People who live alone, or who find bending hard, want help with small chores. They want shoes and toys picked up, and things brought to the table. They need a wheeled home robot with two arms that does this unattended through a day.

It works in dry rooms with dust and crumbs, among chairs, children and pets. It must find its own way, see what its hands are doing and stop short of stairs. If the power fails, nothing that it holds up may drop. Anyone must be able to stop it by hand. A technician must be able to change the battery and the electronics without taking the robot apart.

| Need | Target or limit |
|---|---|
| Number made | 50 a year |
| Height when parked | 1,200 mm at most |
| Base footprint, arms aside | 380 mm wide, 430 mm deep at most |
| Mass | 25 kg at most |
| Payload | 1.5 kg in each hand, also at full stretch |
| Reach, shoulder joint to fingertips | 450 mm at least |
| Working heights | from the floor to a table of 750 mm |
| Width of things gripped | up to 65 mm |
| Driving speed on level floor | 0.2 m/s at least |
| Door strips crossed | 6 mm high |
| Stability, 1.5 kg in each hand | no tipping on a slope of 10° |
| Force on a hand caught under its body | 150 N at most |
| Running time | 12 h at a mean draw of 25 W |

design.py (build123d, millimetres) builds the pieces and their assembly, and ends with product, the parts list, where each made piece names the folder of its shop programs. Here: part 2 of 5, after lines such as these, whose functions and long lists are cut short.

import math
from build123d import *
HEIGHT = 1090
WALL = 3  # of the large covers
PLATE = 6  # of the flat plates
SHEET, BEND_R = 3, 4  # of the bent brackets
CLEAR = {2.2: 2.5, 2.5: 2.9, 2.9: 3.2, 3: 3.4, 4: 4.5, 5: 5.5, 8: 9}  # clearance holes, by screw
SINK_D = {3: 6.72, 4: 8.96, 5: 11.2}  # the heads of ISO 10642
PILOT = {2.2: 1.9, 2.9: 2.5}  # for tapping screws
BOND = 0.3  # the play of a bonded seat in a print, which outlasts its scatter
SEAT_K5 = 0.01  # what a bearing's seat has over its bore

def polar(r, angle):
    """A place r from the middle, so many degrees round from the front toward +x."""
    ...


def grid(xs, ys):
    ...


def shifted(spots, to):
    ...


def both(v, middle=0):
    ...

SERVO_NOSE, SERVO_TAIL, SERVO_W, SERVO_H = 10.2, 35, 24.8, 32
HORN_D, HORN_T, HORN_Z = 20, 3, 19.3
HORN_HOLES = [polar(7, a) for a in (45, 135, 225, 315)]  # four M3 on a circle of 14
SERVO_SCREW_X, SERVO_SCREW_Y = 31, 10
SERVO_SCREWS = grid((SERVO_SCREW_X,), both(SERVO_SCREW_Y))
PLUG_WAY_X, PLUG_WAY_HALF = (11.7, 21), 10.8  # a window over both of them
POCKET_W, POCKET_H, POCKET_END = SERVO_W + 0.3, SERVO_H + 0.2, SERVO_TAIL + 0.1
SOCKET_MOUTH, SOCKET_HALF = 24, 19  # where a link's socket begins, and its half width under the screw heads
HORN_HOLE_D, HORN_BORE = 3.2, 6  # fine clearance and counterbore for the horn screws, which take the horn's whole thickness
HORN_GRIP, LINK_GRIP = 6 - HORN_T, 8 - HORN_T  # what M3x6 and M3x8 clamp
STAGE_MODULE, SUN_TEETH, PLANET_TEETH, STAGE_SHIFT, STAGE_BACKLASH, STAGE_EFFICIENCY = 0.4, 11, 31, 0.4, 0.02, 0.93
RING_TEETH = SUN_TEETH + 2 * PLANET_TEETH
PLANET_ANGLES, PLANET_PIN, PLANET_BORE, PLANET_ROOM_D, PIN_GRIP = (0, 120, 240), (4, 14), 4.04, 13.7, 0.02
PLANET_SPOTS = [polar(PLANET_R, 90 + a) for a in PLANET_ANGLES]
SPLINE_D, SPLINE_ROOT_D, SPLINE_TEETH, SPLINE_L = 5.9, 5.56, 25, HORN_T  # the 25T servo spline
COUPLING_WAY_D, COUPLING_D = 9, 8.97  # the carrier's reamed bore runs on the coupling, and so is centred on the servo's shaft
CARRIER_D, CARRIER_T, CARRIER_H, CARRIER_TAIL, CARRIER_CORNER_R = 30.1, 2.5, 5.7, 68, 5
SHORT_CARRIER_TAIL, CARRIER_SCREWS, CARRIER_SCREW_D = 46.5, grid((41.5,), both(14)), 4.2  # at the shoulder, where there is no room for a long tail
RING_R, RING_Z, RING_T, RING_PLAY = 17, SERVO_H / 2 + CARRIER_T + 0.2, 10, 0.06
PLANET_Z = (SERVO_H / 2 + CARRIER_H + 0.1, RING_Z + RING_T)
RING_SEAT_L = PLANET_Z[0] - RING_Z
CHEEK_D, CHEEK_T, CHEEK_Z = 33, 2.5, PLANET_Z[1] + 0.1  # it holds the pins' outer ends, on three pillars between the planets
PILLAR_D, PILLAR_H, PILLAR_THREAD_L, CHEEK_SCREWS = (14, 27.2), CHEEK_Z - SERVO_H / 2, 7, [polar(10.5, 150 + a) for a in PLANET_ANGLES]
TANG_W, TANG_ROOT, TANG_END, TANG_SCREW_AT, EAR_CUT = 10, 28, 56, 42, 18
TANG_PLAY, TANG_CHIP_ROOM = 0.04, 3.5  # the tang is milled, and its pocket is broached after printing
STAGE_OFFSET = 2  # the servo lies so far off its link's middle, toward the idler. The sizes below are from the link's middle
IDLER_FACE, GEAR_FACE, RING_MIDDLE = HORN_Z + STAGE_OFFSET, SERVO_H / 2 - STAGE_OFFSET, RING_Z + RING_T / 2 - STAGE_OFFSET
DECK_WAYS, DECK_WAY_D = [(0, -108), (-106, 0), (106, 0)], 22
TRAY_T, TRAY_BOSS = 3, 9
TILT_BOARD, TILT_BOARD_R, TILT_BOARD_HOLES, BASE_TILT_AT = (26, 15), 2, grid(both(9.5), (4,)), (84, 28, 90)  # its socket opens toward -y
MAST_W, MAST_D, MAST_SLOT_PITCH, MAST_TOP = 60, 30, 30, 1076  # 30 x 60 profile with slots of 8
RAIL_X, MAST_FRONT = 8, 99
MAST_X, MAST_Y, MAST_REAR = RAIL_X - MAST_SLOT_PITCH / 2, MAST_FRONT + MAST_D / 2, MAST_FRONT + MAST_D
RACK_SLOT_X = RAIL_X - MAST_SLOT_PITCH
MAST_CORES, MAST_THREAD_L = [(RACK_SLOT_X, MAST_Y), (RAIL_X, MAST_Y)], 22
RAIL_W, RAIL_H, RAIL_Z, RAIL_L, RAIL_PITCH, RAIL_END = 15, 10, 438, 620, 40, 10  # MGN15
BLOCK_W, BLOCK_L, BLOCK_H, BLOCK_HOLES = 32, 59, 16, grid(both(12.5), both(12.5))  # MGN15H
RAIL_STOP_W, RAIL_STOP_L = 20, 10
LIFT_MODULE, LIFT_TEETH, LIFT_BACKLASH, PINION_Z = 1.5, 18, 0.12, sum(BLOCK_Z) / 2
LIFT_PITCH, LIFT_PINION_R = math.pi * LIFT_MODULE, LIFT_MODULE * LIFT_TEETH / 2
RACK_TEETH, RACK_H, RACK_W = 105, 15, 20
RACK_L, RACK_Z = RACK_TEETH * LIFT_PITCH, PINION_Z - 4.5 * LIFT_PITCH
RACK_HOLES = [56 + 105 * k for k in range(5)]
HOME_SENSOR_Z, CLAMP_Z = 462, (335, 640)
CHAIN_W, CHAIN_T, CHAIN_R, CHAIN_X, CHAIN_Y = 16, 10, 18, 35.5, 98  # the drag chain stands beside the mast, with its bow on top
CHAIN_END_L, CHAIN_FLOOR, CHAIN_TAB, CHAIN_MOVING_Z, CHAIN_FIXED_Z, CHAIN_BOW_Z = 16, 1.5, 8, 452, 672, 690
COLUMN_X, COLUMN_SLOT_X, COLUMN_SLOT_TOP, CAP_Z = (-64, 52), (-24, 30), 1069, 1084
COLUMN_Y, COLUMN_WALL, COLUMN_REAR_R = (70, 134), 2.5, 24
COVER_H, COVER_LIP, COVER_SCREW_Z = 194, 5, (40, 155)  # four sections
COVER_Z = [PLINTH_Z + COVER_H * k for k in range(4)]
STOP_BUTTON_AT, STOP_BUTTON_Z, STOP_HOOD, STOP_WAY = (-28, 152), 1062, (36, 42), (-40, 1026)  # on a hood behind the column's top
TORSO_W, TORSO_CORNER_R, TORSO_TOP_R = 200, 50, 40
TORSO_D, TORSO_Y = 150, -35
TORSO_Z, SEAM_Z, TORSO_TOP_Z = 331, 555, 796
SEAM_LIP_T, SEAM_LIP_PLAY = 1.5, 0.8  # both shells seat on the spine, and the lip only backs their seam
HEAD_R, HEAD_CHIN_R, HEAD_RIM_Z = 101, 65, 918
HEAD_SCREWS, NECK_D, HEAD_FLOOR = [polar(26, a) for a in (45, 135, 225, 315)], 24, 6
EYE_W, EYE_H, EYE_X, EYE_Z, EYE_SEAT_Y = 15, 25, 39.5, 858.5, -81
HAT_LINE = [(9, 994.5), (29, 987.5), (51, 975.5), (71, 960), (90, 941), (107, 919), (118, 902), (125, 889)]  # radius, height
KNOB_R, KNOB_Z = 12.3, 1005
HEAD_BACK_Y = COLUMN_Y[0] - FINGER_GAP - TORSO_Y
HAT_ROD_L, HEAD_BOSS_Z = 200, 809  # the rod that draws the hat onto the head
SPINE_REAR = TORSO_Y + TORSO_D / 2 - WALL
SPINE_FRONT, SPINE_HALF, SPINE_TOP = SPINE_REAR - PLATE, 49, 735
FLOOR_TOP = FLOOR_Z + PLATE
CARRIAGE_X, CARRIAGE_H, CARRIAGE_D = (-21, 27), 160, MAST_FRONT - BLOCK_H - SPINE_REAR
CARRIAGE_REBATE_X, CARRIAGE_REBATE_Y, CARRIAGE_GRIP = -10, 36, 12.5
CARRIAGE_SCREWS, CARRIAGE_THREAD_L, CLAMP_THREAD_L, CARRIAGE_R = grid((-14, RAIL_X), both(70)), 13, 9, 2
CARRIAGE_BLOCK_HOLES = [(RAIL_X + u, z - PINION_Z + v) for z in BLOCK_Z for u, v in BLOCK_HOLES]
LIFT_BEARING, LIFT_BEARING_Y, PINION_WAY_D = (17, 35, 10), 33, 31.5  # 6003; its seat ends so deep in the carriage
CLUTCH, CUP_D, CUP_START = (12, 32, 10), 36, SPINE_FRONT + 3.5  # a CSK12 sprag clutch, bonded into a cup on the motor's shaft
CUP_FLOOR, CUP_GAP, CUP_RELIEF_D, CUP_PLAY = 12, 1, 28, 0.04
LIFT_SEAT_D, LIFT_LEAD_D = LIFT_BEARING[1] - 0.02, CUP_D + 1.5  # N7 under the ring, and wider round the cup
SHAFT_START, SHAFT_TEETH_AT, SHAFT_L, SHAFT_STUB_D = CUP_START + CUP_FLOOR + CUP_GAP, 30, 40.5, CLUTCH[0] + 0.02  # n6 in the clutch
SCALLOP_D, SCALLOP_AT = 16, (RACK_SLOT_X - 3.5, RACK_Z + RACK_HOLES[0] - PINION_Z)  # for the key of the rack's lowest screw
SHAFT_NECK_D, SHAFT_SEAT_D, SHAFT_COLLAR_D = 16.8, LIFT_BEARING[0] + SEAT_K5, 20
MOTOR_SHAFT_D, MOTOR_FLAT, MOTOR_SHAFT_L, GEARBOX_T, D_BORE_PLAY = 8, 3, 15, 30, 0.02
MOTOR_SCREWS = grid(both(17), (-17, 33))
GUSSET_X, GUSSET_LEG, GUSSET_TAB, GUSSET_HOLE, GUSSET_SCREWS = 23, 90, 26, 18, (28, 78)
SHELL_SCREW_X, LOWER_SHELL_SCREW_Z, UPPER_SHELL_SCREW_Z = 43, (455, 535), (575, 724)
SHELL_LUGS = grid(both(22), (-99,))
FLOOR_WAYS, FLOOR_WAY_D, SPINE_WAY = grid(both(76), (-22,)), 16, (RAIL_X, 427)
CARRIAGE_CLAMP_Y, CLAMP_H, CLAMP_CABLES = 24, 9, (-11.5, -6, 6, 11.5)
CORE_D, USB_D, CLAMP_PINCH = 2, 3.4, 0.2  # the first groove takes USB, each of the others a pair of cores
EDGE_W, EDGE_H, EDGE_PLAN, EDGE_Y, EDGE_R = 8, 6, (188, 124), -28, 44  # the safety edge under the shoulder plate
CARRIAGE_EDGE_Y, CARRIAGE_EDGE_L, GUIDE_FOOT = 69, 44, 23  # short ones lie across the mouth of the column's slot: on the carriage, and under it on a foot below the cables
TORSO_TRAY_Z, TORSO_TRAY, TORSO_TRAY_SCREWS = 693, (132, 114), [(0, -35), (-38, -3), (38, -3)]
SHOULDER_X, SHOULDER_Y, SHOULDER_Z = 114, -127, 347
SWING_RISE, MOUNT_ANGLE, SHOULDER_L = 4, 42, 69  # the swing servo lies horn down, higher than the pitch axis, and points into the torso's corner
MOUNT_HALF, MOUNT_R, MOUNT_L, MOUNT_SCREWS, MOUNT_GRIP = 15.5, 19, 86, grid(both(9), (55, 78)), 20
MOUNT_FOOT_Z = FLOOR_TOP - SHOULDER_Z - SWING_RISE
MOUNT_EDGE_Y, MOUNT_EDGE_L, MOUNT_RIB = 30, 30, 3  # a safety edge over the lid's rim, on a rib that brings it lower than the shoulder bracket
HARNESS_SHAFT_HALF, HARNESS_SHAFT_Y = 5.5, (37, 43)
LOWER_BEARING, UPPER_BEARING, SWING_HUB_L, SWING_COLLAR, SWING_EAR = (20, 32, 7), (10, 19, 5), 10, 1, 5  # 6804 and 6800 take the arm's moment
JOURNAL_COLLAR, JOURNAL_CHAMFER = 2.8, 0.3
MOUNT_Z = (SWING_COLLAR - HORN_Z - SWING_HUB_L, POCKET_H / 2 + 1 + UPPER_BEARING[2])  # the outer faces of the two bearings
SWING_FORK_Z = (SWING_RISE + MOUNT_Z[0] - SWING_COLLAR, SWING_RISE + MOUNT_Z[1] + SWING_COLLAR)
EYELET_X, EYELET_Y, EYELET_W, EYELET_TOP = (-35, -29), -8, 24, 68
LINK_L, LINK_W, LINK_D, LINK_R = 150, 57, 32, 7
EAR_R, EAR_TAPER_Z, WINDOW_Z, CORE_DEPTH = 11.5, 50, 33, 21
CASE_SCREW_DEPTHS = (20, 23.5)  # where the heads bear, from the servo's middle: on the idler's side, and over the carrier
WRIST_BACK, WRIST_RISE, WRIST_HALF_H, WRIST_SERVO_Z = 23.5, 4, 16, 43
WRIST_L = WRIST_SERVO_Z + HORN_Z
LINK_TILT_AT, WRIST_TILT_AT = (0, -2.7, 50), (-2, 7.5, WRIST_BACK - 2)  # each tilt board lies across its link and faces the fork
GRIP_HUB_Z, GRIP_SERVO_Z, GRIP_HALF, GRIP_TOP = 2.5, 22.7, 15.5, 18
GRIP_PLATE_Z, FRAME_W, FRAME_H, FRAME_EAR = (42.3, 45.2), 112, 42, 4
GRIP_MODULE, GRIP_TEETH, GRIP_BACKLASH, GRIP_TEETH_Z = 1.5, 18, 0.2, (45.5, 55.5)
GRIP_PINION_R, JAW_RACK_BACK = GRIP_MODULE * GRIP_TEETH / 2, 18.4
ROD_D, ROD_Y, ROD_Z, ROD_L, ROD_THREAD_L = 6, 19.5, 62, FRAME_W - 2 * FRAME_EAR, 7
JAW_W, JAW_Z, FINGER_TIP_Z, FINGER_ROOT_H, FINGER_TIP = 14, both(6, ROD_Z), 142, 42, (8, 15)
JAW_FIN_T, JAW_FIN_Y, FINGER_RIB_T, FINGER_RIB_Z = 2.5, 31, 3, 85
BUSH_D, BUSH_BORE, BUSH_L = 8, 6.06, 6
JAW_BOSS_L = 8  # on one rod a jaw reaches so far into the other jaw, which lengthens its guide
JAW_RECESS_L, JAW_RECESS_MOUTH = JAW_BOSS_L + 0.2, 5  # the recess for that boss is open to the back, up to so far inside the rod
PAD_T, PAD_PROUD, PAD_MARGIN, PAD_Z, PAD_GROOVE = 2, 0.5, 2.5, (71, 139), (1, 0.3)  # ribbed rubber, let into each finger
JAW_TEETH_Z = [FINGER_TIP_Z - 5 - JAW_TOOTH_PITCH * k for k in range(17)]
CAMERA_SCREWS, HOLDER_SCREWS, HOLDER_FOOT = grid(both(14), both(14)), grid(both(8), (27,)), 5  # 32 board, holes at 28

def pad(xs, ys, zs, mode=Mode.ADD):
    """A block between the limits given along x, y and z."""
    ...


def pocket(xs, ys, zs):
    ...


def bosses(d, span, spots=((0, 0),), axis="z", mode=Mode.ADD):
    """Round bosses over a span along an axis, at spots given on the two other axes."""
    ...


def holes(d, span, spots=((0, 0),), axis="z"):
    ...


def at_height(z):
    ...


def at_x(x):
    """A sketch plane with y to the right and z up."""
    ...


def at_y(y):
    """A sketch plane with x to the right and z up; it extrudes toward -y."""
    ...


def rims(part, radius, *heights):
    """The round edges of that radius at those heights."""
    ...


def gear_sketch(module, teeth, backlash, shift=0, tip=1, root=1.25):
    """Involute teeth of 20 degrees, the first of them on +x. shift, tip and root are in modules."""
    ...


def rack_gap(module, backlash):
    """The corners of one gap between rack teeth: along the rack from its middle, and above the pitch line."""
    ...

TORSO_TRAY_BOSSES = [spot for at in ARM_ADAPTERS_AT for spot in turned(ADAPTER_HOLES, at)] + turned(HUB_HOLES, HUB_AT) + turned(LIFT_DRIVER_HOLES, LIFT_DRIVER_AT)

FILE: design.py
def make_lift_rack():
    """Along z, with its pitch line on x = 0 and its teeth toward +x."""
    with BuildPart() as rack:
        with BuildSketch(at_y(RACK_W / 2)):
            teeth = [(v, LIFT_PITCH * (k + 0.5) + u) for k in range(RACK_TEETH) for u, v in rack_gap(LIFT_MODULE, LIFT_BACKLASH)]
            Polygon((LIFT_MODULE - RACK_H, 0), (LIFT_MODULE, 0), *teeth, (LIFT_MODULE, RACK_L), (LIFT_MODULE - RACK_H, RACK_L), align=None)
        extrude(amount=RACK_W)
        holes(CLEAR[4], both(RACK_W / 2), grid((RACK_SLOT_X + LIFT_PINION_R,), RACK_HOLES), "y")
    return rack.part


def make_rail_stop():
    with BuildPart() as stop:
        pad(both(RAIL_STOP_W / 2), both(RAIL_STOP_L / 2), (0, RAIL_H))
        holes(CLEAR[5], (0, RAIL_H))
    return stop.part


def make_cable_clamp():
    """A saddle that pinches the column's cables, z away from the face that it is screwed to."""
    with BuildPart() as clamp:
        with BuildSketch():
            RectangleRounded(MAST_D, 14, 2)
        extrude(amount=CLAMP_H)
        for x, wide, high in zip(CLAMP_CABLES, [USB_D] + [2 * CORE_D] * 3, [USB_D] + [CORE_D] * 3):
            pocket(both(wide / 2 + 0.1, x), both(7), (0, high - CLAMP_PINCH))
        holes(CLEAR[4], (0, CLAMP_H))
    return clamp.part


def make_chain_anchor():
    """The same saddle, with a tab above it for the drag chain's fixed end. The cables pass between tab and mast."""
    face, middle, end = CHAIN_Y + CHAIN_R - CHAIN_T / 2 - MAST_Y, CHAIN_X - MAST_X - MAST_W / 2, CHAIN_FIXED_Z - CLAMP_Z[1]
    with BuildPart() as anchor:
        add(make_cable_clamp())
        pad((face - CHAIN_TAB, face), (4, end + CHAIN_END_L / 2), both(CHAIN_W / 2, middle))
        holes(PILOT[2.9], (face - CHAIN_TAB, face), [(end, middle)], "x")
    return anchor.part


def make_cable_guide():
    """The same saddle under the carriage, with an arm through the column's slot to the tab for the drag chain's moving end."""
    face, middle, end = CHAIN_Y - CHAIN_R + CHAIN_T / 2 - SPINE_REAR - CARRIAGE_CLAMP_Y, RAIL_X - CHAIN_X, PINION_Z - CARRIAGE_H / 2 - CHAIN_MOVING_Z
    arm = (RAIL_X - COLUMN_SLOT_X[1] + 1, -BLOCK_W / 2 - 0.5)
    with BuildPart() as guide:
        add(make_cable_clamp())
        pad((arm[0], 1 - MAST_D / 2), both(7), (0, CLAMP_H))
        pad(arm, (0, face), (0, CLAMP_H))
        pad((middle - CHAIN_W / 2, arm[1]), (face, face + CHAIN_TAB), (end - CHAIN_END_L / 2, CLAMP_H))
        holes(PILOT[2.9], (face, face + CHAIN_TAB), [(middle, end)], "y")
        front, rear = both(EDGE_W / 2, CARRIAGE_EDGE_Y - SPINE_REAR - CARRIAGE_CLAMP_Y)
        pad(both(MAST_D / 2 - 2), (front, front + 4.5), (CLAMP_H - 3, GUIDE_FOOT))  # the foot for the safety edge
        pad(both(CARRIAGE_EDGE_L / 2, RAIL_X - sum(CARRIAGE_X) / 2), (front, rear), (GUIDE_FOOT - 3, GUIDE_FOOT))
    return guide.part


def column_sketch(inset=0):
    """The column's plan, so far inside its outer face."""
    with BuildSketch(mode=Mode.PRIVATE) as plan:
        with Locations((sum(COLUMN_X) / 2, sum(COLUMN_Y) / 2)):
            Rectangle(COLUMN_X[1] - COLUMN_X[0] - 2 * inset, COLUMN_Y[1] - COLUMN_Y[0] - 2 * inset)
        fillet(plan.vertices().group_by(Axis.Y)[-1], COLUMN_REAR_R - inset)
        fillet(plan.vertices().group_by(Axis.Y)[0], 1.5)
    return plan.sketch


def column_cover(height, slot_top):
    with BuildPart() as cover:
        extrude(column_sketch(), amount=height)
        extrude(column_sketch(COLUMN_WALL), amount=height, mode=Mode.SUBTRACT)
        if slot_top < height:  # the lintel over the slot
            pad((COLUMN_SLOT_X[0] - 2, COLUMN_SLOT_X[1] + 2), (COLUMN_Y[0] + 1, MAST_FRONT - 0.5), (slot_top, slot_top + COLUMN_WALL))
        else:  # a lip that enters the next section
            extrude(Pos(0, 0, height - COVER_LIP) * column_sketch(1), amount=COVER_LIP)
            extrude(Pos(0, 0, height) * column_sketch(COLUMN_WALL + 0.3), amount=COVER_LIP)
            extrude(Pos(0, 0, height) * column_sketch(COLUMN_WALL + 1.8), amount=COVER_LIP, both=True, mode=Mode.SUBTRACT)
            loft([Pos(0, 0, height - COVER_LIP + rise) * column_sketch(COLUMN_WALL + rise * 0.6) for rise in (0, 3)], mode=Mode.SUBTRACT)
        pocket(COLUMN_SLOT_X, (COLUMN_Y[0], MAST_FRONT), (0, slot_top))
        spots = list(zip((RACK_SLOT_X, RAIL_X), COVER_SCREW_Z))
        bosses(16, (MAST_REAR, COLUMN_Y[1] - 1), spots, "y")  # pads that bear on the mast
        holes(CLEAR[4], (MAST_REAR, COLUMN_Y[1]), spots, "y")
    return cover.part


def make_column_cover():
    return column_cover(COVER_H, COVER_H + COVER_LIP)


def make_column_top_cover():
    (x, y), (wide, high), top = STOP_BUTTON_AT, STOP_HOOD, STOP_BUTTON_Z - COVER_Z[-1]
    with BuildPart() as cover:
        add(column_cover(CAP_Z - COVER_Z[-1], COLUMN_SLOT_TOP - COVER_Z[-1]))
        with BuildSketch(at_height(top)) as hood:  # it carries the stop button at hand height, and is open below
            with Locations((x, y - 1)):
                Rectangle(wide, wide + 2)
            fillet(hood.vertices().group_by(Axis.Y)[-1], 5)
        extrude(amount=-high)
        pocket(both(wide / 2 - WALL, x), (COLUMN_Y[1], y + wide / 2 - WALL), (top - high, top - WALL))
        holes(16.2, (top - WALL, top), [STOP_BUTTON_AT])
        holes(6, (MAST_REAR - 1, COLUMN_Y[1]), [(STOP_WAY[0], STOP_WAY[1] - COVER_Z[-1])], "y")
    return cover.part


def make_column_cap():
    under = MAST_TOP - CAP_Z
    with BuildPart() as cap:
        extrude(column_sketch(), amount=HEIGHT - CAP_Z)
        chamfer(cap.edges().group_by(Axis.Z)[-1], 0.5)
        extrude(column_sketch(COLUMN_WALL + 0.3), amount=-4)  # lip and boss
        extrude(column_sketch(COLUMN_WALL + 2.2), amount=-4, mode=Mode.SUBTRACT)
        pad(both(MAST_W / 2, MAST_X), both(MAST_D / 2 - 2, MAST_Y), (under, 0))
        holes(CLEAR[8], (under, 0), MAST_CORES)
        holes(17, (0, HEIGHT - CAP_Z), MAST_CORES)
    return cap.part


# ---------------------------------------------------------------- carriage and torso frame

def make_carriage():
    """About the pinion's axis, y from the face that takes the spine."""
    with BuildPart() as carriage:
        with BuildSketch(at_y(CARRIAGE_D)):
            with Locations((sum(CARRIAGE_X) / 2, 0)):
                RectangleRounded(CARRIAGE_X[1] - CARRIAGE_X[0], CARRIAGE_H, CARRIAGE_R)
        extrude(amount=CARRIAGE_D)
        holes(PINION_WAY_D, (0, CARRIAGE_D), axis="y")
        holes(LIFT_SEAT_D, (0, LIFT_BEARING_Y), axis="y")
        holes(LIFT_LEAD_D, (0, LIFT_BEARING_Y - LIFT_BEARING[2]), axis="y")
        chamfer([e for e in carriage.edges().filter_by(GeomType.CIRCLE) if abs(e.radius - LIFT_SEAT_D / 2) < 0.01 and e.arc_center.Y < LIFT_BEARING_Y - 1], 0.5)
        pocket((CARRIAGE_X[0], CARRIAGE_REBATE_X), (CARRIAGE_REBATE_Y, CARRIAGE_D), both(CARRIAGE_H / 2))
        holes(CLEAR[3], (0, CARRIAGE_D), CARRIAGE_BLOCK_HOLES, "y")
        holes(6.5, (0, CARRIAGE_D - CARRIAGE_GRIP), CARRIAGE_BLOCK_HOLES, "y")
        for d, more in ((5, 0), (4.2, 3)):
            holes(d, (0, CARRIAGE_THREAD_L + more), CARRIAGE_SCREWS, "y")
        for d, more in ((4, 0), (3.3, 3)):
            holes(d, (-CARRIAGE_H / 2, CLAMP_THREAD_L + more - CARRIAGE_H / 2), [(RAIL_X, CARRIAGE_CLAMP_Y)])
        holes(SCALLOP_D, (0, CARRIAGE_D), [SCALLOP_AT], "y")
    return carriage.part


SHAFT_COLLAR_AT = SPINE_REAR + LIFT_BEARING_Y - SHAFT_START
SHAFT_SEAT_AT = SHAFT_COLLAR_AT - LIFT_BEARING[2] - 1


def d_bore_sketch():
    """The motor's shaft with its flat, and a little play."""
    with BuildSketch(mode=Mode.PRIVATE) as bore:
        Circle(MOTOR_SHAFT_D / 2 + D_BORE_PLAY)
        split(bisect_by=at_x(MOTOR_FLAT + D_BORE_PLAY), keep=Keep.BOTTOM)
    return bore.face()


def make_clutch_cup():
    """Along z from the end that takes the motor's shaft. The flat of its bore carries the torque, and only the clutch's outer ring touches its shoulder."""
    shoulder = CUP_FLOOR + CUP_GAP
    with BuildPart() as cup:
        bosses(CUP_D, (0, shoulder + CLUTCH[2]))
        holes(CLUTCH[1] + CUP_PLAY, (shoulder, shoulder + CLUTCH[2]))
        chamfer(cup.edges().group_by(Axis.Z)[-1], 0.3)
        holes(CUP_RELIEF_D, (CUP_FLOOR, shoulder))
        extrude(d_bore_sketch(), amount=CUP_FLOOR, mode=Mode.SUBTRACT)
    return cup.part


def make_pinion_shaft():
    """Along z from the end that is pressed into the clutch. The bearing holds it along its axis."""
    with BuildPart() as shaft:
        bosses(SHAFT_STUB_D, (0, CLUTCH[2]))
        bosses(SHAFT_NECK_D, (CLUTCH[2], SHAFT_SEAT_AT))
        bosses(SHAFT_SEAT_D, (SHAFT_SEAT_AT, SHAFT_COLLAR_AT))
        bosses(SHAFT_COLLAR_D, (SHAFT_COLLAR_AT, SHAFT_TEETH_AT))
        chamfer(rims(shaft, SHAFT_STUB_D / 2, 0), 0.5)
        extrude(Pos(0, 0, SHAFT_TEETH_AT) * gear_sketch(LIFT_MODULE, LIFT_TEETH, LIFT_BACKLASH), amount=SHAFT_L - SHAFT_TEETH_AT)
    return shaft.part


GUSSET_SPOTS = grid(both(GUSSET_X + GUSSET_HOLE), GUSSET_SCREWS)
SHELL_SCREWS = grid(both(SHELL_SCREW_X), LOWER_SHELL_SCREW_Z + UPPER_SHELL_SCREW_Z)
SPINE_TAPS = {4: [(x, FLOOR_TOP + z) for x, z in GUSSET_SPOTS] + SHELL_SCREWS + shifted(MOTOR_SCREWS, (0, PINION_Z)) + shifted(TORSO_TRAY_SCREWS, (0, TORSO_TRAY_Z))}
SPINE_SINKS = shifted(CARRIAGE_SCREWS, (0, PINION_Z))


def make_spine():
    """Flat, with y as the height over the floor and its front face up."""
    with BuildPart() as spine:
        with BuildSketch() as outline:
            with Locations((0, (FLOOR_TOP + SPINE_TOP) / 2)):
                Rectangle(2 * SPINE_HALF, SPINE_TOP - FLOOR_TOP)
            fillet(outline.vertices(), 3)
        extrude(amount=PLATE)
        holes(DECK_WAY_D, (0, PLATE), [SPINE_WAY])
        holes(LIFT_LEAD_D, (0, PLATE), [(0, PINION_Z)])
        holes(4, (0, PLATE), SPINE_TAPS[4])
        with Locations(*[(x, y, PLATE) for x, y in SPINE_SINKS]):
            CounterSinkHole(CLEAR[5] / 2, SINK_D[5] / 2, counter_sink_angle=90)
    return spine.part


def mount_frame(side):
    """On the swing axis of that side, y toward the torso."""
    return Pos(side * SHOULDER_X, SHOULDER_Y, SHOULDER_Z + SWING_RISE) * Rot(0, 0, side * MOUNT_ANGLE)


FLOOR_TAPS = {4: [(x, SPINE_FRONT - y) for x, y in GUSSET_SPOTS] + [tuple((mount_frame(side) * Pos(x, y)).position)[:2] for side in (-1, 1) for x, y in MOUNT_SCREWS]}


def torso_sketch(z, inset=0):
    """The torso's plan at that height, so far inside its outer face."""
    with BuildSketch(at_height(z), mode=Mode.PRIVATE) as plan:
        with Locations((0, TORSO_Y)):
            RectangleRounded(TORSO_W - 2 * inset, TORSO_D - 2 * inset, TORSO_CORNER_R - inset)
    return plan.sketch


def make_shoulder_plate():
    with BuildPart() as plate:
        extrude(torso_sketch(0, WALL + 0.3), amount=PLATE)
        holes(FLOOR_WAY_D, (0, PLATE), FLOOR_WAYS)
        holes(CLEAR[4], (0, PLATE), SHELL_LUGS)
        holes(4, (0, PLATE), FLOOR_TAPS[4])
    return plate.part


GUSSET_TAB_START, GUSSET_TOE = 16, 14


def make_gusset():
    """The web lies on z = 0 with its square corner at the origin, and a tab stands up from each leg. It serves both sides."""
    reach = BEND_R + SHEET
    with BuildPart() as gusset:
        with BuildSketch():
            Polygon((GUSSET_TAB_START, reach), (GUSSET_LEG, reach), (GUSSET_LEG, reach + GUSSET_TOE), (reach + GUSSET_TOE, GUSSET_LEG), (reach, GUSSET_LEG),
                (reach, GUSSET_TAB_START), align=None)
        extrude(amount=SHEET)
        for plane, way in ((Plane.YZ.offset(GUSSET_TAB_START), 1), (Plane.XZ.offset(-GUSSET_TAB_START), -1)):
            with BuildSketch(plane):
                with Locations((reach, reach)):
                    Circle(reach)
                    Circle(BEND_R, mode=Mode.SUBTRACT)
                Rectangle(reach, reach, align=Align.MIN, mode=Mode.INTERSECT)
                with Locations((0, reach)):
                    Rectangle(SHEET, GUSSET_TAB - reach, align=Align.MIN)
            extrude(amount=way * (GUSSET_LEG - GUSSET_TAB_START))
        for axis in "xy":
            holes(CLEAR[4], (0, SHEET), grid(GUSSET_SCREWS, (GUSSET_HOLE,)), axis)
    return gusset.part


def make_torso_tray():
    with BuildPart() as tray:
        with BuildSketch():
            RectangleRounded(*TORSO_TRAY, 6)
        extrude(amount=TRAY_T)
        bosses(5.6, (0, TRAY_BOSS), TORSO_TRAY_BOSSES)
        holes(PILOT[2.2], (1, TRAY_BOSS), TORSO_TRAY_BOSSES)
        holes(CLEAR[4], (0, TRAY_T), TORSO_TRAY_SCREWS)
    return tray.part


# ---------------------------------------------------------------- torso, head and hat

NECK_SLOT_X = (CARRIAGE_X[0] - 1, CARRIAGE_X[1] + 1)
REAR_WALL_Y = (SPINE_REAR - 1, SPINE_REAR + WALL)


def make_lower_torso():
    with BuildPart() as shell:
        extrude(torso_sketch(TORSO_Z), amount=SEAM_Z - TORSO_Z)
        extrude(torso_sketch(TORSO_Z, WALL), amount=SEAM_Z - TORSO_Z, mode=Mode.SUBTRACT)
        pocket(NECK_SLOT_X, REAR_WALL_Y, (TORSO_Z, SEAM_Z))  # it slides down past the carriage
        with Locations(*[mount_frame(side) * Pos(0, MOUNT_L / 2) for side in (-1, 1)]):
            Box(2 * MOUNT_HALF + 1, 30, 2 * MOUNT_Z[1] + 1, mode=Mode.SUBTRACT)
        for x, y in SHELL_LUGS:  # lugs on the shoulder plate
            pad(both(6, x), (TORSO_Y - TORSO_D / 2 + 1, y + 6), (FLOOR_TOP, FLOOR_TOP + 11))
        holes(5, (FLOOR_TOP, FLOOR_TOP + 9.5), SHELL_LUGS)
        holes(CLEAR[4], REAR_WALL_Y, grid(both(SHELL_SCREW_X), LOWER_SHELL_SCREW_Z), "y")
    return shell.part


def make_upper_torso():
    with BuildPart() as room:
        extrude(torso_sketch(SEAM_Z + 6, WALL), amount=TORSO_TOP_Z - WALL - SEAM_Z - 6)
        fillet(room.edges().group_by(Axis.Z)[-1], TORSO_TOP_R - WALL)
    with BuildPart() as shell:
        extrude(torso_sketch(SEAM_Z), amount=TORSO_TOP_Z - SEAM_Z)
        fillet(shell.edges().group_by(Axis.Z)[-1], TORSO_TOP_R)
        extrude(torso_sketch(SEAM_Z, WALL + SEAM_LIP_PLAY), amount=-8)  # a lip that enters the lower shell
        extrude(torso_sketch(SEAM_Z - 8, WALL + SEAM_LIP_PLAY + SEAM_LIP_T), amount=14, mode=Mode.SUBTRACT)
        add(room.part, mode=Mode.SUBTRACT)
        pocket(both(SPINE_HALF + 1), (SPINE_FRONT - 2, SPINE_REAR), (SEAM_Z - 8, SEAM_Z + 6))
        pocket(NECK_SLOT_X, REAR_WALL_Y, (SEAM_Z, PINION_Z + CARRIAGE_H / 2 + 1))
        holes(CLEAR[4], REAR_WALL_Y, grid(both(SHELL_SCREW_X), UPPER_SHELL_SCREW_Z), "y")
        bosses(11, (TORSO_TOP_Z - 11, TORSO_TOP_Z - 1), shifted(HEAD_SCREWS, (0, TORSO_Y)))
        holes(5, (TORSO_TOP_Z - 9.5, TORSO_TOP_Z), shifted(HEAD_SCREWS, (0, TORSO_Y)))
        holes(NECK_D, (TORSO_TOP_Z - WALL, TORSO_TOP_Z), [(0, TORSO_Y)])
    return shell.part


def head_bowl(inset):
    """The head as a solid, so far inside its outer face. Its back is flat, to keep a finger's gap from the column."""
    chin_x, chin_z = HEAD_R - HEAD_CHIN_R, TORSO_TOP_Z + HEAD_CHIN_R
    with BuildPart(mode=Mode.PRIVATE) as bowl:
        with BuildSketch(Plane.XZ):
            with BuildLine():
                CenterArc((chin_x, chin_z), HEAD_CHIN_R - inset, -90, 90)
                Polyline((HEAD_R - inset, chin_z), (HEAD_R - inset, HEAD_RIM_Z), (0, HEAD_RIM_Z), (0, TORSO_TOP_Z + inset), (chin_x, TORSO_TOP_Z + inset))
            make_face()
        revolve(axis=Axis.Z)
        split(bisect_by=at_y(HEAD_BACK_Y - inset))
    return bowl.part


def make_head():
    """A bowl about its own axis, open under the hat."""
    with BuildPart() as head:
        add(head_bowl(0))
        add(head_bowl(WALL), mode=Mode.SUBTRACT)
        bosses(NECK_D - 0.4, (TORSO_TOP_Z - WALL, TORSO_TOP_Z))  # the spigot in the torso
        chamfer(head.edges().group_by(Axis.Z)[0], 0.8)
        bosses(66, (TORSO_TOP_Z, TORSO_TOP_Z + HEAD_FLOOR))  # a thicker floor under its screws
        bosses(14, (TORSO_TOP_Z, HEAD_BOSS_Z))  # for the hat's rod
        holes(6, (HEAD_BOSS_Z - 11, HEAD_BOSS_Z))
        holes(CLEAR[4], (TORSO_TOP_Z, TORSO_TOP_Z + HEAD_FLOOR), HEAD_SCREWS)
        for z, r in ((EYE_Z - EYE_H / 2 - 3, HEAD_R - WALL - 1), (EYE_Z - 7, HEAD_R - WALL + 1)):  # seats for the eye backings
            with BuildSketch(at_height(z)):
                Circle(r)
                with Locations(*[(x, EYE_SEAT_Y - 15) for x in both(EYE_X)]):
                    Rectangle(EYE_W + 6, 30, mode=Mode.INTERSECT)
            extrude(amount=EYE_Z + EYE_H / 2 + 3 - z)
        with BuildSketch(at_y(EYE_SEAT_Y)):
            with Locations(*[(x, EYE_Z) for x in both(EYE_X)]):
                RectangleRounded(EYE_W, EYE_H, 4)
        extrude(amount=30, mode=Mode.SUBTRACT)
    return head.part


def make_eye_backing():
    with BuildPart() as backing:
        with BuildSketch():
            RectangleRounded(EYE_W + 5, EYE_H + 5, 3)
        extrude(amount=-2)
        with BuildSketch():
            RectangleRounded(EYE_W - 0.4, EYE_H - 0.4, 3.8)
        extrude(amount=3)
    return backing.part


def make_hat():
    (top_r, top_z), (brim_r, brim_z) = HAT_LINE[0], HAT_LINE[-1]
    inside = [(r - 2.4 * k / (len(HAT_LINE) - 1), z - 2.8 + 1.6 * k / (len(HAT_LINE) - 1)) for k, (r, z) in enumerate(HAT_LINE)]
    with BuildPart() as hat:
        with BuildSketch(Plane.XZ):
            with BuildLine():
                Spline(*HAT_LINE)
                Line((brim_r, brim_z), inside[-1])
                Spline(*inside)
                Polyline(inside[0], (top_r, top_z - 8), (6, top_z - 8), (CLEAR[5] / 2, top_z - 4), (CLEAR[5] / 2, top_z), (top_r, top_z))
            make_face()
        revolve(axis=Axis.Z)
        with BuildSketch(Plane.XZ):  # a ring that enters the head's rim and stands on it
            ring = HEAD_R - WALL - 0.3
            Polygon((ring - 2, HEAD_RIM_Z - 5), (ring - 0.5, HEAD_RIM_Z - 5), (ring, HEAD_RIM_Z - 4), (ring, HEAD_RIM_Z), (HEAD_R, HEAD_RIM_Z),
                (HEAD_R, HEAD_RIM_Z + 7.5), (ring - 2, HEAD_RIM_Z + 14), align=None)
        revolve(axis=Axis.Z)
        split(bisect_by=at_y(HEAD_BACK_Y))  # flat at the back like the head, and closed there by a wall
        pocket(both(HEAD_R), (HEAD_BACK_Y - WALL - 0.3, HEAD_BACK_Y), (HEAD_RIM_Z - 5, HEAD_RIM_Z))
        with BuildSketch(at_y(HEAD_BACK_Y)):
            arch = [(math.sqrt((r - 1) ** 2 - (HEAD_BACK_Y - 0.5) ** 2), z - 1) for r, z in HAT_LINE if r > HEAD_BACK_Y and z > HEAD_RIM_Z]
            Polygon(*arch, *[(-x, z) for x, z in arch[::-1]], align=None)
        extrude(amount=WALL)
    return hat.part

def make_hat_knob():
    foot = HAT_LINE[0][1] - KNOB_Z
    with BuildPart() as knob:
        Sphere(KNOB_R)
        split(bisect_by=at_height(foot))
        holes(6, (foot, foot + 11))  # for its insert
    return knob.part


# ---------------------------------------------------------------- planetary stage

def spline_sketch():
    with BuildSketch(mode=Mode.PRIVATE) as spline:
        Polygon(*[polar((SPLINE_ROOT_D if k % 2 else SPLINE_D) / 2, 90 + 180 * k / SPLINE_TEETH) for k in range(2 * SPLINE_TEETH)], align=None)
    return spline.face()


def sun_socket_sketch():
    """The sun's outline with a little play, so that the sun floats between its planets."""
    return gear_sketch(STAGE_MODULE, SUN_TEETH, -STAGE_BACKLASH, STAGE_SHIFT, tip=1.04, root=1.2)


def ring_teeth_sketch():
    """The room inside the ring's teeth."""
    return gear_sketch(STAGE_MODULE, RING_TEETH, -STAGE_BACKLASH, -STAGE_SHIFT, tip=1.25, root=1)


def make_sun_coupling():
    """Along z from the servo's side: it sits on the spline in the horn's place, and takes the sun's end."""
    length = PLANET_Z[0] - 0.1 - HORN_Z + SPLINE_L
    with BuildPart() as coupling:
        bosses(COUPLING_D, (0, length))
        chamfer(coupling.edges().group_by(Axis.Z)[0], 0.3)
        extrude(sun_socket_sketch(), amount=length, mode=Mode.SUBTRACT)
        extrude(spline_sketch(), amount=SPLINE_L, mode=Mode.SUBTRACT)
    return coupling.part


def make_sun_gear():
    with BuildPart() as sun:
        extrude(gear_sketch(STAGE_MODULE, SUN_TEETH, STAGE_BACKLASH, STAGE_SHIFT), amount=PLANET_Z[1] - HORN_Z)
    return sun.part


def make_planet_gear():
    width = PLANET_Z[1] - PLANET_Z[0]
    with BuildPart() as planet:
        extrude(gear_sketch(STAGE_MODULE, PLANET_TEETH, STAGE_BACKLASH, -STAGE_SHIFT), amount=width)
        holes(PLANET_BORE, (0, width))
    return planet.part


def flank(r, half, at):
    """Where a straight flank from a place so far out along x, and half wide, touches a round end of radius r."""
    angle = math.atan2(half, at) + math.acos(r / math.hypot(half, at))
    return r * math.cos(angle), r * math.sin(angle)


def ring_outline(play=0):
    """The ring, and the tang toward +x that enters the next link."""
    r, half = RING_R + play, TANG_W / 2 + play
    x, y = flank(r, half, TANG_ROOT)
    with BuildSketch(mode=Mode.PRIVATE) as outline:
        with BuildLine():
            Polyline((x, -y), (TANG_ROOT, -half), (TANG_END - 2, -half), (TANG_END + play, 1 - half), (TANG_END + play, half - 1), (TANG_END - 2, half), (TANG_ROOT, half), (x, y))
            ThreePointArc((x, y), (-r, 0), (x, -y))
        make_face()
        fillet([v for v in outline.vertices() if abs(v.X - TANG_ROOT) < 0.01], 6)
    return outline.sketch


def make_ring_gear():
    """Along z from the side that runs on the carrier's hub, in grease."""
    with BuildPart() as ring:
        extrude(ring_outline(), amount=RING_T)
        extrude(ring_teeth_sketch(), amount=RING_T, mode=Mode.SUBTRACT)
        holes(CARRIER_D + RING_PLAY, (0, RING_SEAT_L))
        holes(4, (0, RING_T), [(TANG_SCREW_AT, 0)])
    return ring.part


def carrier_outline(tail_end, screws=(), play=0):
    with BuildSketch(mode=Mode.PRIVATE) as outline:
        Circle(CARRIER_D / 2)
        with Locations((tail_end / 2, 0)):
            RectangleRounded(tail_end, SERVO_W, 2)
        if screws:
            with Locations((screws[0][0], 0)):
                SlotCenterToCenter(2 * screws[1][1], 2 * (tail_end - screws[0][0]), rotation=90)
        offset(amount=CARRIER_CORNER_R)  # out and back, which rounds the inside corners for the cutter
        offset(amount=play - CARRIER_CORNER_R)
    return outline.sketch


def carrier(tail_end, screws=()):
    """Along z from the servo's face. The hub holds the planets' pins and bears the ring; the tail leads their torque into the link."""
    with BuildPart() as plate:
        extrude(carrier_outline(tail_end, screws), amount=CARRIER_T)
        bosses(CARRIER_D, (0, CARRIER_H))
        bosses(PILLAR_D[1], (CARRIER_H, PILLAR_H))
        holes(PILLAR_D[0], (CARRIER_H, PILLAR_H))
        holes(PLANET_ROOM_D, (CARRIER_H, PILLAR_H), PLANET_SPOTS)
        holes(COUPLING_WAY_D, (0, CARRIER_H))
        holes(PLANET_PIN[0] - PIN_GRIP, (0, CARRIER_H), PLANET_SPOTS)
        for d, more in ((3, 0), (2.5, 2)):
            holes(d, (PILLAR_H - PILLAR_THREAD_L - more, PILLAR_H), CHEEK_SCREWS)
        holes(CLEAR[2.2], (0, CARRIER_T), SERVO_SCREWS)
        if screws:
            holes(CARRIER_SCREW_D, (0, CARRIER_T), screws)
    return plate.part


def make_carrier_cheek():
    """Along z from the pillars. It also keeps sun, planets and ring in. Its pin holes are reamed through its own carrier, and the two stay a marked pair."""
    with BuildPart() as cheek:
        bosses(CHEEK_D, (0, CHEEK_T))
        holes(PLANET_PIN[0] - PIN_GRIP, (0, CHEEK_T), PLANET_SPOTS)
        with Locations(*[(x, y, CHEEK_T) for x, y in CHEEK_SCREWS]):
            CounterSinkHole(CLEAR[3] / 2, SINK_D[3] / 2, counter_sink_angle=90)
    return cheek.part


def make_link_carrier():
    return carrier(CARRIER_TAIL)


def make_shoulder_carrier():
    return carrier(SHORT_CARRIER_TAIL, CARRIER_SCREWS)


# ---------------------------------------------------------------- arms

def make_shoulder_mount():
    """About the swing servo's middle: a cradle round the whole servo with a bearing under and over it, and the stem that is screwed down inside the torso."""
    (low, high), floor, roof = MOUNT_Z, -HORN_Z - 0.2, POCKET_H / 2
    with BuildPart() as mount:
        with BuildSketch(at_x(-MOUNT_R)):
            Polygon((-MOUNT_R, low), (POCKET_END, low), (45, MOUNT_FOOT_Z), (MOUNT_L, MOUNT_FOOT_Z), (MOUNT_L, high), (-MOUNT_R, high), align=None)
        extrude(amount=2 * MOUNT_R)
        with BuildSketch():
            Circle(MOUNT_R)
            with Locations((0, MOUNT_L / 2)):
                Rectangle(2 * MOUNT_HALF, MOUNT_L)
        extrude(amount=-low, both=True, mode=Mode.INTERSECT)
        pocket(both(POCKET_W / 2), (-MOUNT_R, POCKET_END), both(roof))
        with BuildSketch(at_height(floor)):  # the horn's way
            with Locations((0, -MOUNT_R / 2)):
                SlotCenterToCenter(MOUNT_R, HORN_D + 0.8, rotation=90)
        extrude(amount=-floor, mode=Mode.SUBTRACT)
        for (_, outside, width), face, end, way in ((LOWER_BEARING, low, floor, 1), (UPPER_BEARING, high, roof, -1)):  # the bearings are bonded in
            holes(outside - 3, (face, end))
            holes(outside + BOND, (face, face + way * width))
            chamfer(rims(mount, (outside + BOND) / 2, face), 0.4)
        pocket(both(PLUG_WAY_HALF), PLUG_WAY_X, (roof, high))
        pocket(both(4), (HARNESS_SHAFT_Y[0], MOUNT_L), (roof, high))  # the harness is laid into this groove from above
        pocket(both(4), (PLUG_WAY_X[1], HARNESS_SHAFT_Y[0]), (roof, high - 1.5))  # where the bracket's eyelet sweeps over it, lips keep it down
        pocket(both(1.2), (PLUG_WAY_X[1], HARNESS_SHAFT_Y[0]), (roof, high))
        pocket(both(HARNESS_SHAFT_HALF), HARNESS_SHAFT_Y, MOUNT_Z)  # it leaves downward, behind all that swings
        pocket(both(HARNESS_SHAFT_HALF), (HARNESS_SHAFT_Y[0], MOUNT_L), (low, MOUNT_FOOT_Z))  # under the stem the shaft is open to the rear
        pad(both(MOUNT_HALF), both(EDGE_W / 2, MOUNT_EDGE_Y), (low - MOUNT_RIB, low))
        spots = [(y, x) for x, y in SERVO_SCREWS]
        holes(CLEAR[2.2], (roof, high), spots)
        holes(4.6, (SOCKET_HALF, high), spots)
        holes(CLEAR[4], MOUNT_Z, MOUNT_SCREWS)
        holes(7.6, (MOUNT_FOOT_Z + MOUNT_GRIP, high), MOUNT_SCREWS)
    return mount.part


def journal(bore, length):
    """A bearing's seat to k5 along z, and behind it the collar that the shoulder bracket is screwed against."""
    with BuildPart(mode=Mode.PRIVATE) as part:
        bosses(bore + SEAT_K5, (0, length - SWING_COLLAR))
        bosses(bore + JOURNAL_COLLAR, (length - SWING_COLLAR, length))
        chamfer(part.edges().group_by(Axis.Z)[0], JOURNAL_CHAMFER)
    return part.part


def make_swing_hub():
    """From the horn's face. The bracket's four screws pass through it."""
    with BuildPart() as hub:
        add(journal(LOWER_BEARING[0], SWING_HUB_L))
        holes(HORN_HOLE_D, (0, SWING_HUB_L), HORN_HOLES)
    return hub.part


def make_swing_stub():
    length = UPPER_BEARING[2] + SWING_COLLAR
    with BuildPart() as stub:
        add(journal(UPPER_BEARING[0], length))
        holes(5, (0, length))
    return stub.part


def shoulder_bracket(side):
    """About the swing axis, at the height of the pitch axis: a fork on the mount's bearings, and toward -y the pitch servo's socket, which is open to the side of its gears."""
    (low, high), mouth, roof, throat = SWING_FORK_Z, SOCKET_MOUTH - SHOULDER_L, POCKET_W / 2 + 2.7, -MOUNT_R - 1
    top, bottom, (left, right) = high + SWING_EAR, low - SWING_EAR, sorted((side * (GEAR_FACE + CARRIER_T), -side * (SOCKET_HALF + STAGE_OFFSET)))
    face = Plane((side * GEAR_FACE, -SHOULDER_L, 0), x_dir=(0, 1, 0), z_dir=(side, 0, 0))
    with BuildPart() as bracket:
        with BuildSketch(at_x(left)):
            Polygon((13, top), (throat - 2.5, top), (mouth + 9.5, roof), (mouth, roof), (mouth, -roof), (mouth + 8, -roof), (throat - 5, bottom), (13, bottom), align=None)
        extrude(amount=right - left)
        with BuildSketch():
            Circle(13)
            Polygon((-12.5, 3.5), (left, throat), (left, mouth), (right, mouth), (right, throat), (12.5, 3.5), align=None)
        extrude(amount=top, both=True, mode=Mode.INTERSECT)
        pocket((left, right), (throat, 13), SWING_FORK_Z)
        pocket((-side * (POCKET_H / 2 + STAGE_OFFSET), side * SOCKET_HALF), (mouth, POCKET_END - SHOULDER_L), both(POCKET_W / 2))
        extrude(face * carrier_outline(SHORT_CARRIER_TAIL, CARRIER_SCREWS, 0.15), amount=CARRIER_T, mode=Mode.SUBTRACT)
        holes(5, (side * GEAR_FACE, side * (GEAR_FACE - 9.5)), shifted(CARRIER_SCREWS, (-SHOULDER_L, 0)), "x")
        holes(CLEAR[2.2], (left, right), shifted(SERVO_SCREWS, (-SHOULDER_L, 0)), "x")
        pad((EYELET_X[0], -11), both(8, EYELET_Y), (high, top))  # an eyelet; the camera's cable hangs free of it
        with BuildSketch(at_x(EYELET_X[0])):
            with Locations((EYELET_Y, (high + EYELET_TOP) / 2)):
                SlotOverall(EYELET_TOP - high, EYELET_W, rotation=90)
                SlotOverall(EYELET_TOP - high - 14, EYELET_W - 12, rotation=90, mode=Mode.SUBTRACT)
        extrude(amount=EYELET_X[1] - EYELET_X[0])
        holes(5.2, (high, top))
        holes(HORN_HOLE_D, (bottom, low), HORN_HOLES)
        holes(HORN_BORE, (bottom, low - HORN_GRIP), HORN_HOLES)
    return bracket.part


def make_right_shoulder_bracket():
    return shoulder_bracket(1)


def make_left_shoulder_bracket():
    return shoulder_bracket(-1)


def geared_fork(side):
    """What the ears of a fork along z take: on that side the ring's tang, and on the other the idler's screws.
    The ring stands for the end of its ear, and is rounder and wider than the plain one"""
    outer, middle = LINK_W / 2, Plane((side * RING_MIDDLE, 0, 0), x_dir=(0, 0, 1), z_dir=(side, 0, 0))
    pocket((side * GEAR_FACE, side * outer), both(RING_R), (-RING_R, EAR_CUT))
    with BuildSketch(middle) as flare:  # the ring's neck has the play of a print
        add(ring_outline(BOND))
        split(bisect_by=at_x(TANG_ROOT + 2), keep=Keep.BOTTOM)
    extrude(flare.sketch, amount=RING_T / 2 + BOND, both=True, mode=Mode.SUBTRACT)
    pocket(both((RING_T + TANG_PLAY) / 2, side * RING_MIDDLE), both((TANG_W + TANG_PLAY) / 2), (EAR_CUT, TANG_END + TANG_CHIP_ROOM))
    holes(CLEAR[4], (side * RING_MIDDLE, side * outer), [(0, TANG_SCREW_AT)], "x")
    holes(HORN_HOLE_D, (-side * IDLER_FACE, -side * outer), HORN_HOLES, "x")
    holes(HORN_BORE, (-side * (IDLER_FACE + HORN_GRIP), -side * outer), HORN_HOLES, "x")


def tilt_screws(at):
    """Where the screws of a tilt board stand that lies face down at that place."""
    return [(at[0] + x, at[1] - y) for x, y in TILT_BOARD_HOLES]


def ear_line(half_depth, z):
    """Where a straight flank from (half_depth, z) touches a fork's round end."""
    angle = math.atan2(z, half_depth) - math.acos(EAR_R / math.hypot(half_depth, z))
    return EAR_R * math.cos(angle), EAR_R * math.sin(angle)


def arm_link(mouth_chamfer, side):
    """Along z from the axis that its fork takes, with that joint's gears at +x, to the socket of the next servo, whose gears lie to that side."""
    mouth, half, (touch_y, touch_z) = LINK_L - SOCKET_MOUTH, LINK_D / 2, ear_line(LINK_D / 2, EAR_TAPER_Z)
    with BuildPart() as link:
        with BuildSketch(at_x(-LINK_W / 2)):
            with BuildLine():
                Polyline((touch_y, touch_z), (half, EAR_TAPER_Z), (half, mouth), (-half, mouth), (-half, EAR_TAPER_Z), (-touch_y, touch_z))
                ThreePointArc((-touch_y, touch_z), (0, -EAR_R), (touch_y, touch_z))
            make_face()
        extrude(amount=LINK_W)
        with BuildSketch(at_height(-EAR_R)):
            RectangleRounded(LINK_W, LINK_D, LINK_R)
        extrude(amount=LINK_L, mode=Mode.INTERSECT)
        chamfer(link.edges().group_by(Axis.Z)[-1], mouth_chamfer)
        with BuildSketch(at_y(half)):
            with Locations(((HORN_Z - IDLER_FACE) / 2, 0)):
                RectangleRounded(HORN_Z + IDLER_FACE, 2 * WINDOW_Z, 2)
            Polygon((-IDLER_FACE - 0.8, -EAR_R), (0, -EAR_R), (0, 1.5 - EAR_R), (-IDLER_FACE, 1.5 - EAR_R), align=None)
        extrude(amount=LINK_D, mode=Mode.SUBTRACT)
        pocket(both(POCKET_H / 2, -side * STAGE_OFFSET), both(POCKET_W / 2), (LINK_L - POCKET_END, mouth))
        pocket((side * GEAR_FACE, side * (GEAR_FACE + CARRIER_T + 0.1)), both(POCKET_W / 2), (LINK_L - CARRIER_TAIL - 0.2, mouth))  # for the carrier's tail
        chamfer([e for e in link.edges().group_by(Axis.Z)[-1] if abs(e.center().X) < IDLER_FACE and abs(e.center().Y) < POCKET_W / 2 + 0.1], 0.4)
        with BuildSketch():  # the hollow core, and a groove for the harness beside the servo
            RectangleRounded(2 * GEAR_FACE + 1, CORE_DEPTH, 3)
        extrude(amount=mouth, mode=Mode.SUBTRACT)
        pocket((0, -side * IDLER_FACE), both(3.5), (TANG_END + 8, mouth))
        ledge = (LINK_TILT_AT[2], LINK_TILT_AT[2] + 7)
        for x, y in tilt_screws(LINK_TILT_AT):  # ledges for the tilt board
            pad(both(2.8, x), (-CORE_DEPTH / 2 - 1, y + 2.8), ledge)
        holes(PILOT[2.2], ledge, tilt_screws(LINK_TILT_AT))
        geared_fork(1)
        spots = [(y, LINK_L - x) for x, y in SERVO_SCREWS]
        holes(CLEAR[2.2], both(LINK_W / 2), spots, "x")
        for way, depth in zip((-side, side), CASE_SCREW_DEPTHS):
            holes(4.6, (way * depth - side * STAGE_OFFSET, way * LINK_W / 2), spots, "x")
    return link.part


def make_upper_arm():
    return arm_link(mouth_chamfer=0.6, side=1)


def make_right_forearm():
    return arm_link(mouth_chamfer=2, side=-1)


def make_left_forearm():
    return arm_link(mouth_chamfer=2, side=1)


def make_wrist():
    """Along z from the wrist's pitch axis. The roll servo slides in from +x, so the gears lie at -x."""
    front, low, high = WRIST_L - 0.3, WRIST_RISE - WRIST_HALF_H, WRIST_RISE + WRIST_HALF_H
    (high_y, high_z), (low_y, low_z), back = ear_line(high, WRIST_BACK + 4), ear_line(-low, WRIST_BACK), WRIST_SERVO_Z - POCKET_H / 2
    with BuildPart() as wrist:
        with BuildSketch(at_x(-LINK_W / 2)):
            with BuildLine():
                Polyline((high_y, high_z), (high, WRIST_BACK + 4), (high, front), (low, front), (low, WRIST_BACK), (-low_y, low_z))
                ThreePointArc((-low_y, low_z), (0, -EAR_R), (high_y, high_z))
            make_face()
        extrude(amount=LINK_W)
        pad((0, SERVO_TAIL), (low, high), (WRIST_BACK + 4, front))
        pad((0, SERVO_TAIL), both(POCKET_W / 2 + 2, WRIST_RISE), (WRIST_BACK, front))
        pocket((-HORN_Z, IDLER_FACE), (low, high), (-EAR_R, WRIST_BACK))
        pocket((-SERVO_NOSE - 0.1, SERVO_TAIL), both(POCKET_W / 2, WRIST_RISE), both(POCKET_H / 2, WRIST_SERVO_Z))
        with BuildSketch(at_height(WRIST_SERVO_Z)):  # the horn's way
            with Locations((SERVO_TAIL / 2, WRIST_RISE)):
                SlotCenterToCenter(SERVO_TAIL, HORN_D + 0.8)
        extrude(amount=HORN_Z, mode=Mode.SUBTRACT)
        pocket(PLUG_WAY_X, both(PLUG_WAY_HALF, WRIST_RISE), (WRIST_BACK, back))  # the plug goes in from the fork
        pocket((PLUG_WAY_X[1], SERVO_TAIL), both(3.5, WRIST_RISE), (WRIST_BACK, back))  # the harness's way
        holes(CLEAR[2.2], (WRIST_BACK, back), grid((SERVO_SCREW_X,), both(SERVO_SCREW_Y, WRIST_RISE)))
        bosses(5.6, (WRIST_TILT_AT[2], WRIST_BACK), tilt_screws(WRIST_TILT_AT))  # for the tilt board
        holes(PILOT[2.2], (WRIST_TILT_AT[2], back), tilt_screws(WRIST_TILT_AT))
        geared_fork(-1)
    return wrist.part


def make_gripper_frame():
    """The grip servo slides in from below, behind the plate that carries the rods."""
    back, front = both(POCKET_H / 2, GRIP_SERVO_Z)
    with BuildPart() as frame:
        with BuildSketch(at_height(GRIP_HUB_Z)):
            with Locations((0, (GRIP_TOP - SERVO_TAIL) / 2)):
                RectangleRounded(2 * GRIP_HALF, GRIP_TOP + SERVO_TAIL, 2)
        extrude(amount=GRIP_PLATE_Z[0] - GRIP_HUB_Z)
        bosses(HORN_D + 3, (0, GRIP_HUB_Z))
        pad(both(FRAME_W / 2), both(FRAME_H / 2), GRIP_PLATE_Z)
        for side in (-1, 1):
            pad(both(FRAME_W / 2), (side * (JAW_RACK_BACK + 0.3), side * FRAME_H / 2), (GRIP_PLATE_Z[1], GRIP_TEETH_Z[1]))  # ribs that back the racks
            with BuildSketch(at_x(side * ROD_L / 2)):  # ears for the rods
                for y in both(ROD_Y):
                    with Locations((y, ROD_Z)):
                        Circle(4)
                    with Locations((y, (ROD_Z + GRIP_PLATE_Z[0]) / 2)):
                        Rectangle(8, ROD_Z - GRIP_PLATE_Z[0])
            extrude(amount=side * FRAME_EAR)
        with BuildSketch(at_y(1.5)):  # a web from the socket to each end of the plate
            Polygon((-GRIP_HALF, 26), (GRIP_HALF, 26), (FRAME_W / 2 - 6, GRIP_PLATE_Z[0]), (6 - FRAME_W / 2, GRIP_PLATE_Z[0]), align=None)
        extrude(amount=3)
        pocket(both(POCKET_W / 2), (-SERVO_TAIL, SERVO_NOSE + 0.1), (back, front))
        with BuildSketch(at_height(front)):  # the horn's way
            with Locations((0, -SERVO_TAIL / 2)):
                SlotCenterToCenter(SERVO_TAIL, HORN_D + 0.8, rotation=90)
        extrude(amount=GRIP_PLATE_Z[0] - front, mode=Mode.SUBTRACT)
        holes(HORN_D + 0.8, GRIP_PLATE_Z)
        pocket(both(PLUG_WAY_HALF), [-y for y in PLUG_WAY_X], (GRIP_HUB_Z, back))
        pocket((-3.5, PLUG_WAY_HALF), (-SERVO_TAIL, -PLUG_WAY_X[1]), (GRIP_HUB_Z, back))  # the servo slides in with its plug on
        holes(HORN_HOLE_D, (0, back), HORN_HOLES)
        holes(HORN_BORE, (HORN_GRIP, back), HORN_HOLES)
        holes(CLEAR[2.2], (GRIP_HUB_Z, back), [(-SERVO_SCREW_Y, -SERVO_SCREW_X)])
        holes(CLEAR[3], both(FRAME_W / 2), grid(both(ROD_Y), (ROD_Z,)), "x")
        holes(PILOT[2.2], (SERVO_NOSE, GRIP_TOP), HOLDER_SCREWS, "y")
    return frame.part


def make_gripper_pinion():
    """Along z from the horn's face."""
    low, high = (z - GRIP_SERVO_Z - HORN_Z for z in GRIP_TEETH_Z)
    with BuildPart() as pinion:
        bosses(HORN_D, (0, low))
        extrude(Pos(0, 0, low) * gear_sketch(GRIP_MODULE, GRIP_TEETH, GRIP_BACKLASH), amount=high - low)
        holes(HORN_HOLE_D, (0, high), HORN_HOLES)
        holes(5.7, (LINK_GRIP, high), HORN_HOLES)
    return pinion.part


def pad_sketch(play=0):
    """A finger's outline less its margins, with y along the finger."""
    half = lambda z: (FINGER_ROOT_H + 2 + (FINGER_TIP[1] - FINGER_ROOT_H - 2) * (z - ROD_Z) / (FINGER_TIP_Z - ROD_Z)) / 2 - PAD_MARGIN + play
    root, tip = PAD_Z
    with BuildSketch(mode=Mode.PRIVATE) as outline:
        Polygon((-half(root), root - play), (half(root), root - play), (half(tip), tip + play), (-half(tip), tip + play), align=None)
        fillet(outline.vertices(), 2)
    return outline.sketch


def make_finger_pad():
    """Along z from its glued side."""
    wide, deep = PAD_GROOVE
    with BuildPart() as rubber:
        extrude(pad_sketch(), amount=PAD_T)
        for z in JAW_TEETH_Z:
            pocket(both(FINGER_ROOT_H / 2), both(wide / 2, z), (PAD_T - deep, PAD_T))
    return rubber.part


PAD_SEAT = Plane((PAD_T, 0, 0), x_dir=(0, -1, 0), z_dir=(-1, 0, 0))


def make_jaw():
    """The face of its pad is x = 0. The rack reaches across the frame behind the other jaw, which is the same piece upside down."""
    pitch = math.pi * GRIP_MODULE
    with BuildPart() as jaw:
        with BuildSketch(at_x(0)):
            with Locations((0, ROD_Z)):
                SlotCenterToCenter(2 * ROD_Y, JAW_Z[1] - JAW_Z[0])
        extrude(amount=JAW_W)
        with BuildSketch(at_x(JAW_W)):  # a fin on its outer edge, which stands out past both rods
            half = [(JAW_FIN_Y, JAW_Z[0]), (JAW_FIN_Y, ROD_Z), (ROD_Y + 3, JAW_Z[1])]
            Polygon(*half, *[(-y, z) for y, z in half[::-1]], align=None)
        extrude(amount=-JAW_FIN_T)
        for z, (thick, high) in ((ROD_Z, (JAW_W, FINGER_ROOT_H + 2)), (FINGER_TIP_Z, FINGER_TIP)):
            with BuildSketch(at_height(z)):
                with Locations(((thick + PAD_PROUD) / 2, 0)):
                    Rectangle(thick - PAD_PROUD, high)
        loft()
        chamfer(jaw.edges().group_by(Axis.Z)[-1].filter_by(Axis.X), 2.5)
        with BuildSketch(at_x(5)):  # the hollow between the finger's two ribs
            Polygon((-15, JAW_Z[1]), (15, JAW_Z[1]), (3.5, FINGER_TIP_Z - 14), (-3.5, FINGER_TIP_Z - 14), align=None)
            with Locations((0, FINGER_RIB_Z)):  # a cross rib parts a pocket from it at the root
                Rectangle(FINGER_ROOT_H, FINGER_RIB_T, mode=Mode.SUBTRACT)
        extrude(amount=JAW_W, mode=Mode.SUBTRACT)
        with BuildSketch(at_y(0)):  # teeth of the gripping face
            with Locations(*[(PAD_PROUD, z) for z in JAW_TEETH_Z]):
                Polygon((0, -1.3), (1.2, 0), (0, 1.3), align=None)
        extrude(amount=FINGER_ROOT_H / 2 + 1, both=True, mode=Mode.SUBTRACT)
        extrude(PAD_SEAT * pad_sketch(0.2), amount=PAD_T, mode=Mode.SUBTRACT)
        with BuildSketch(at_height(GRIP_TEETH_Z[0])):
            teeth = [(pitch * (k + 0.5) + u, GRIP_PINION_R - v) for k in range(-10, 3) for u, v in rack_gap(GRIP_MODULE, GRIP_BACKLASH)][2:-2]
            end, roots = teeth[0]
            Polygon(*teeth, (JAW_W, roots), (JAW_W, JAW_RACK_BACK), (end, JAW_RACK_BACK), align=None)
        extrude(amount=GRIP_TEETH_Z[1] - GRIP_TEETH_Z[0])
        pad((0, JAW_W), (roots, JAW_RACK_BACK), (GRIP_TEETH_Z[1], JAW_Z[0]))
        bosses(JAW_Z[1] - JAW_Z[0], (-JAW_BOSS_L, 0), [(ROD_Y, ROD_Z)], "x")
        holes(JAW_Z[1] - JAW_Z[0] + 0.8, (0, JAW_RECESS_L), [(-ROD_Y, ROD_Z)], "x")  # for the other jaw's boss
        pocket((0, JAW_RECESS_L), (-ROD_Y, JAW_RECESS_MOUTH - ROD_Y), (JAW_Z[0], ROD_Z))
        holes(BUSH_D + BOND, (-JAW_BOSS_L, JAW_W), grid(both(ROD_Y), (ROD_Z,)), "x")  # the bushes are bonded in while they stand on the rods
    return jaw.part
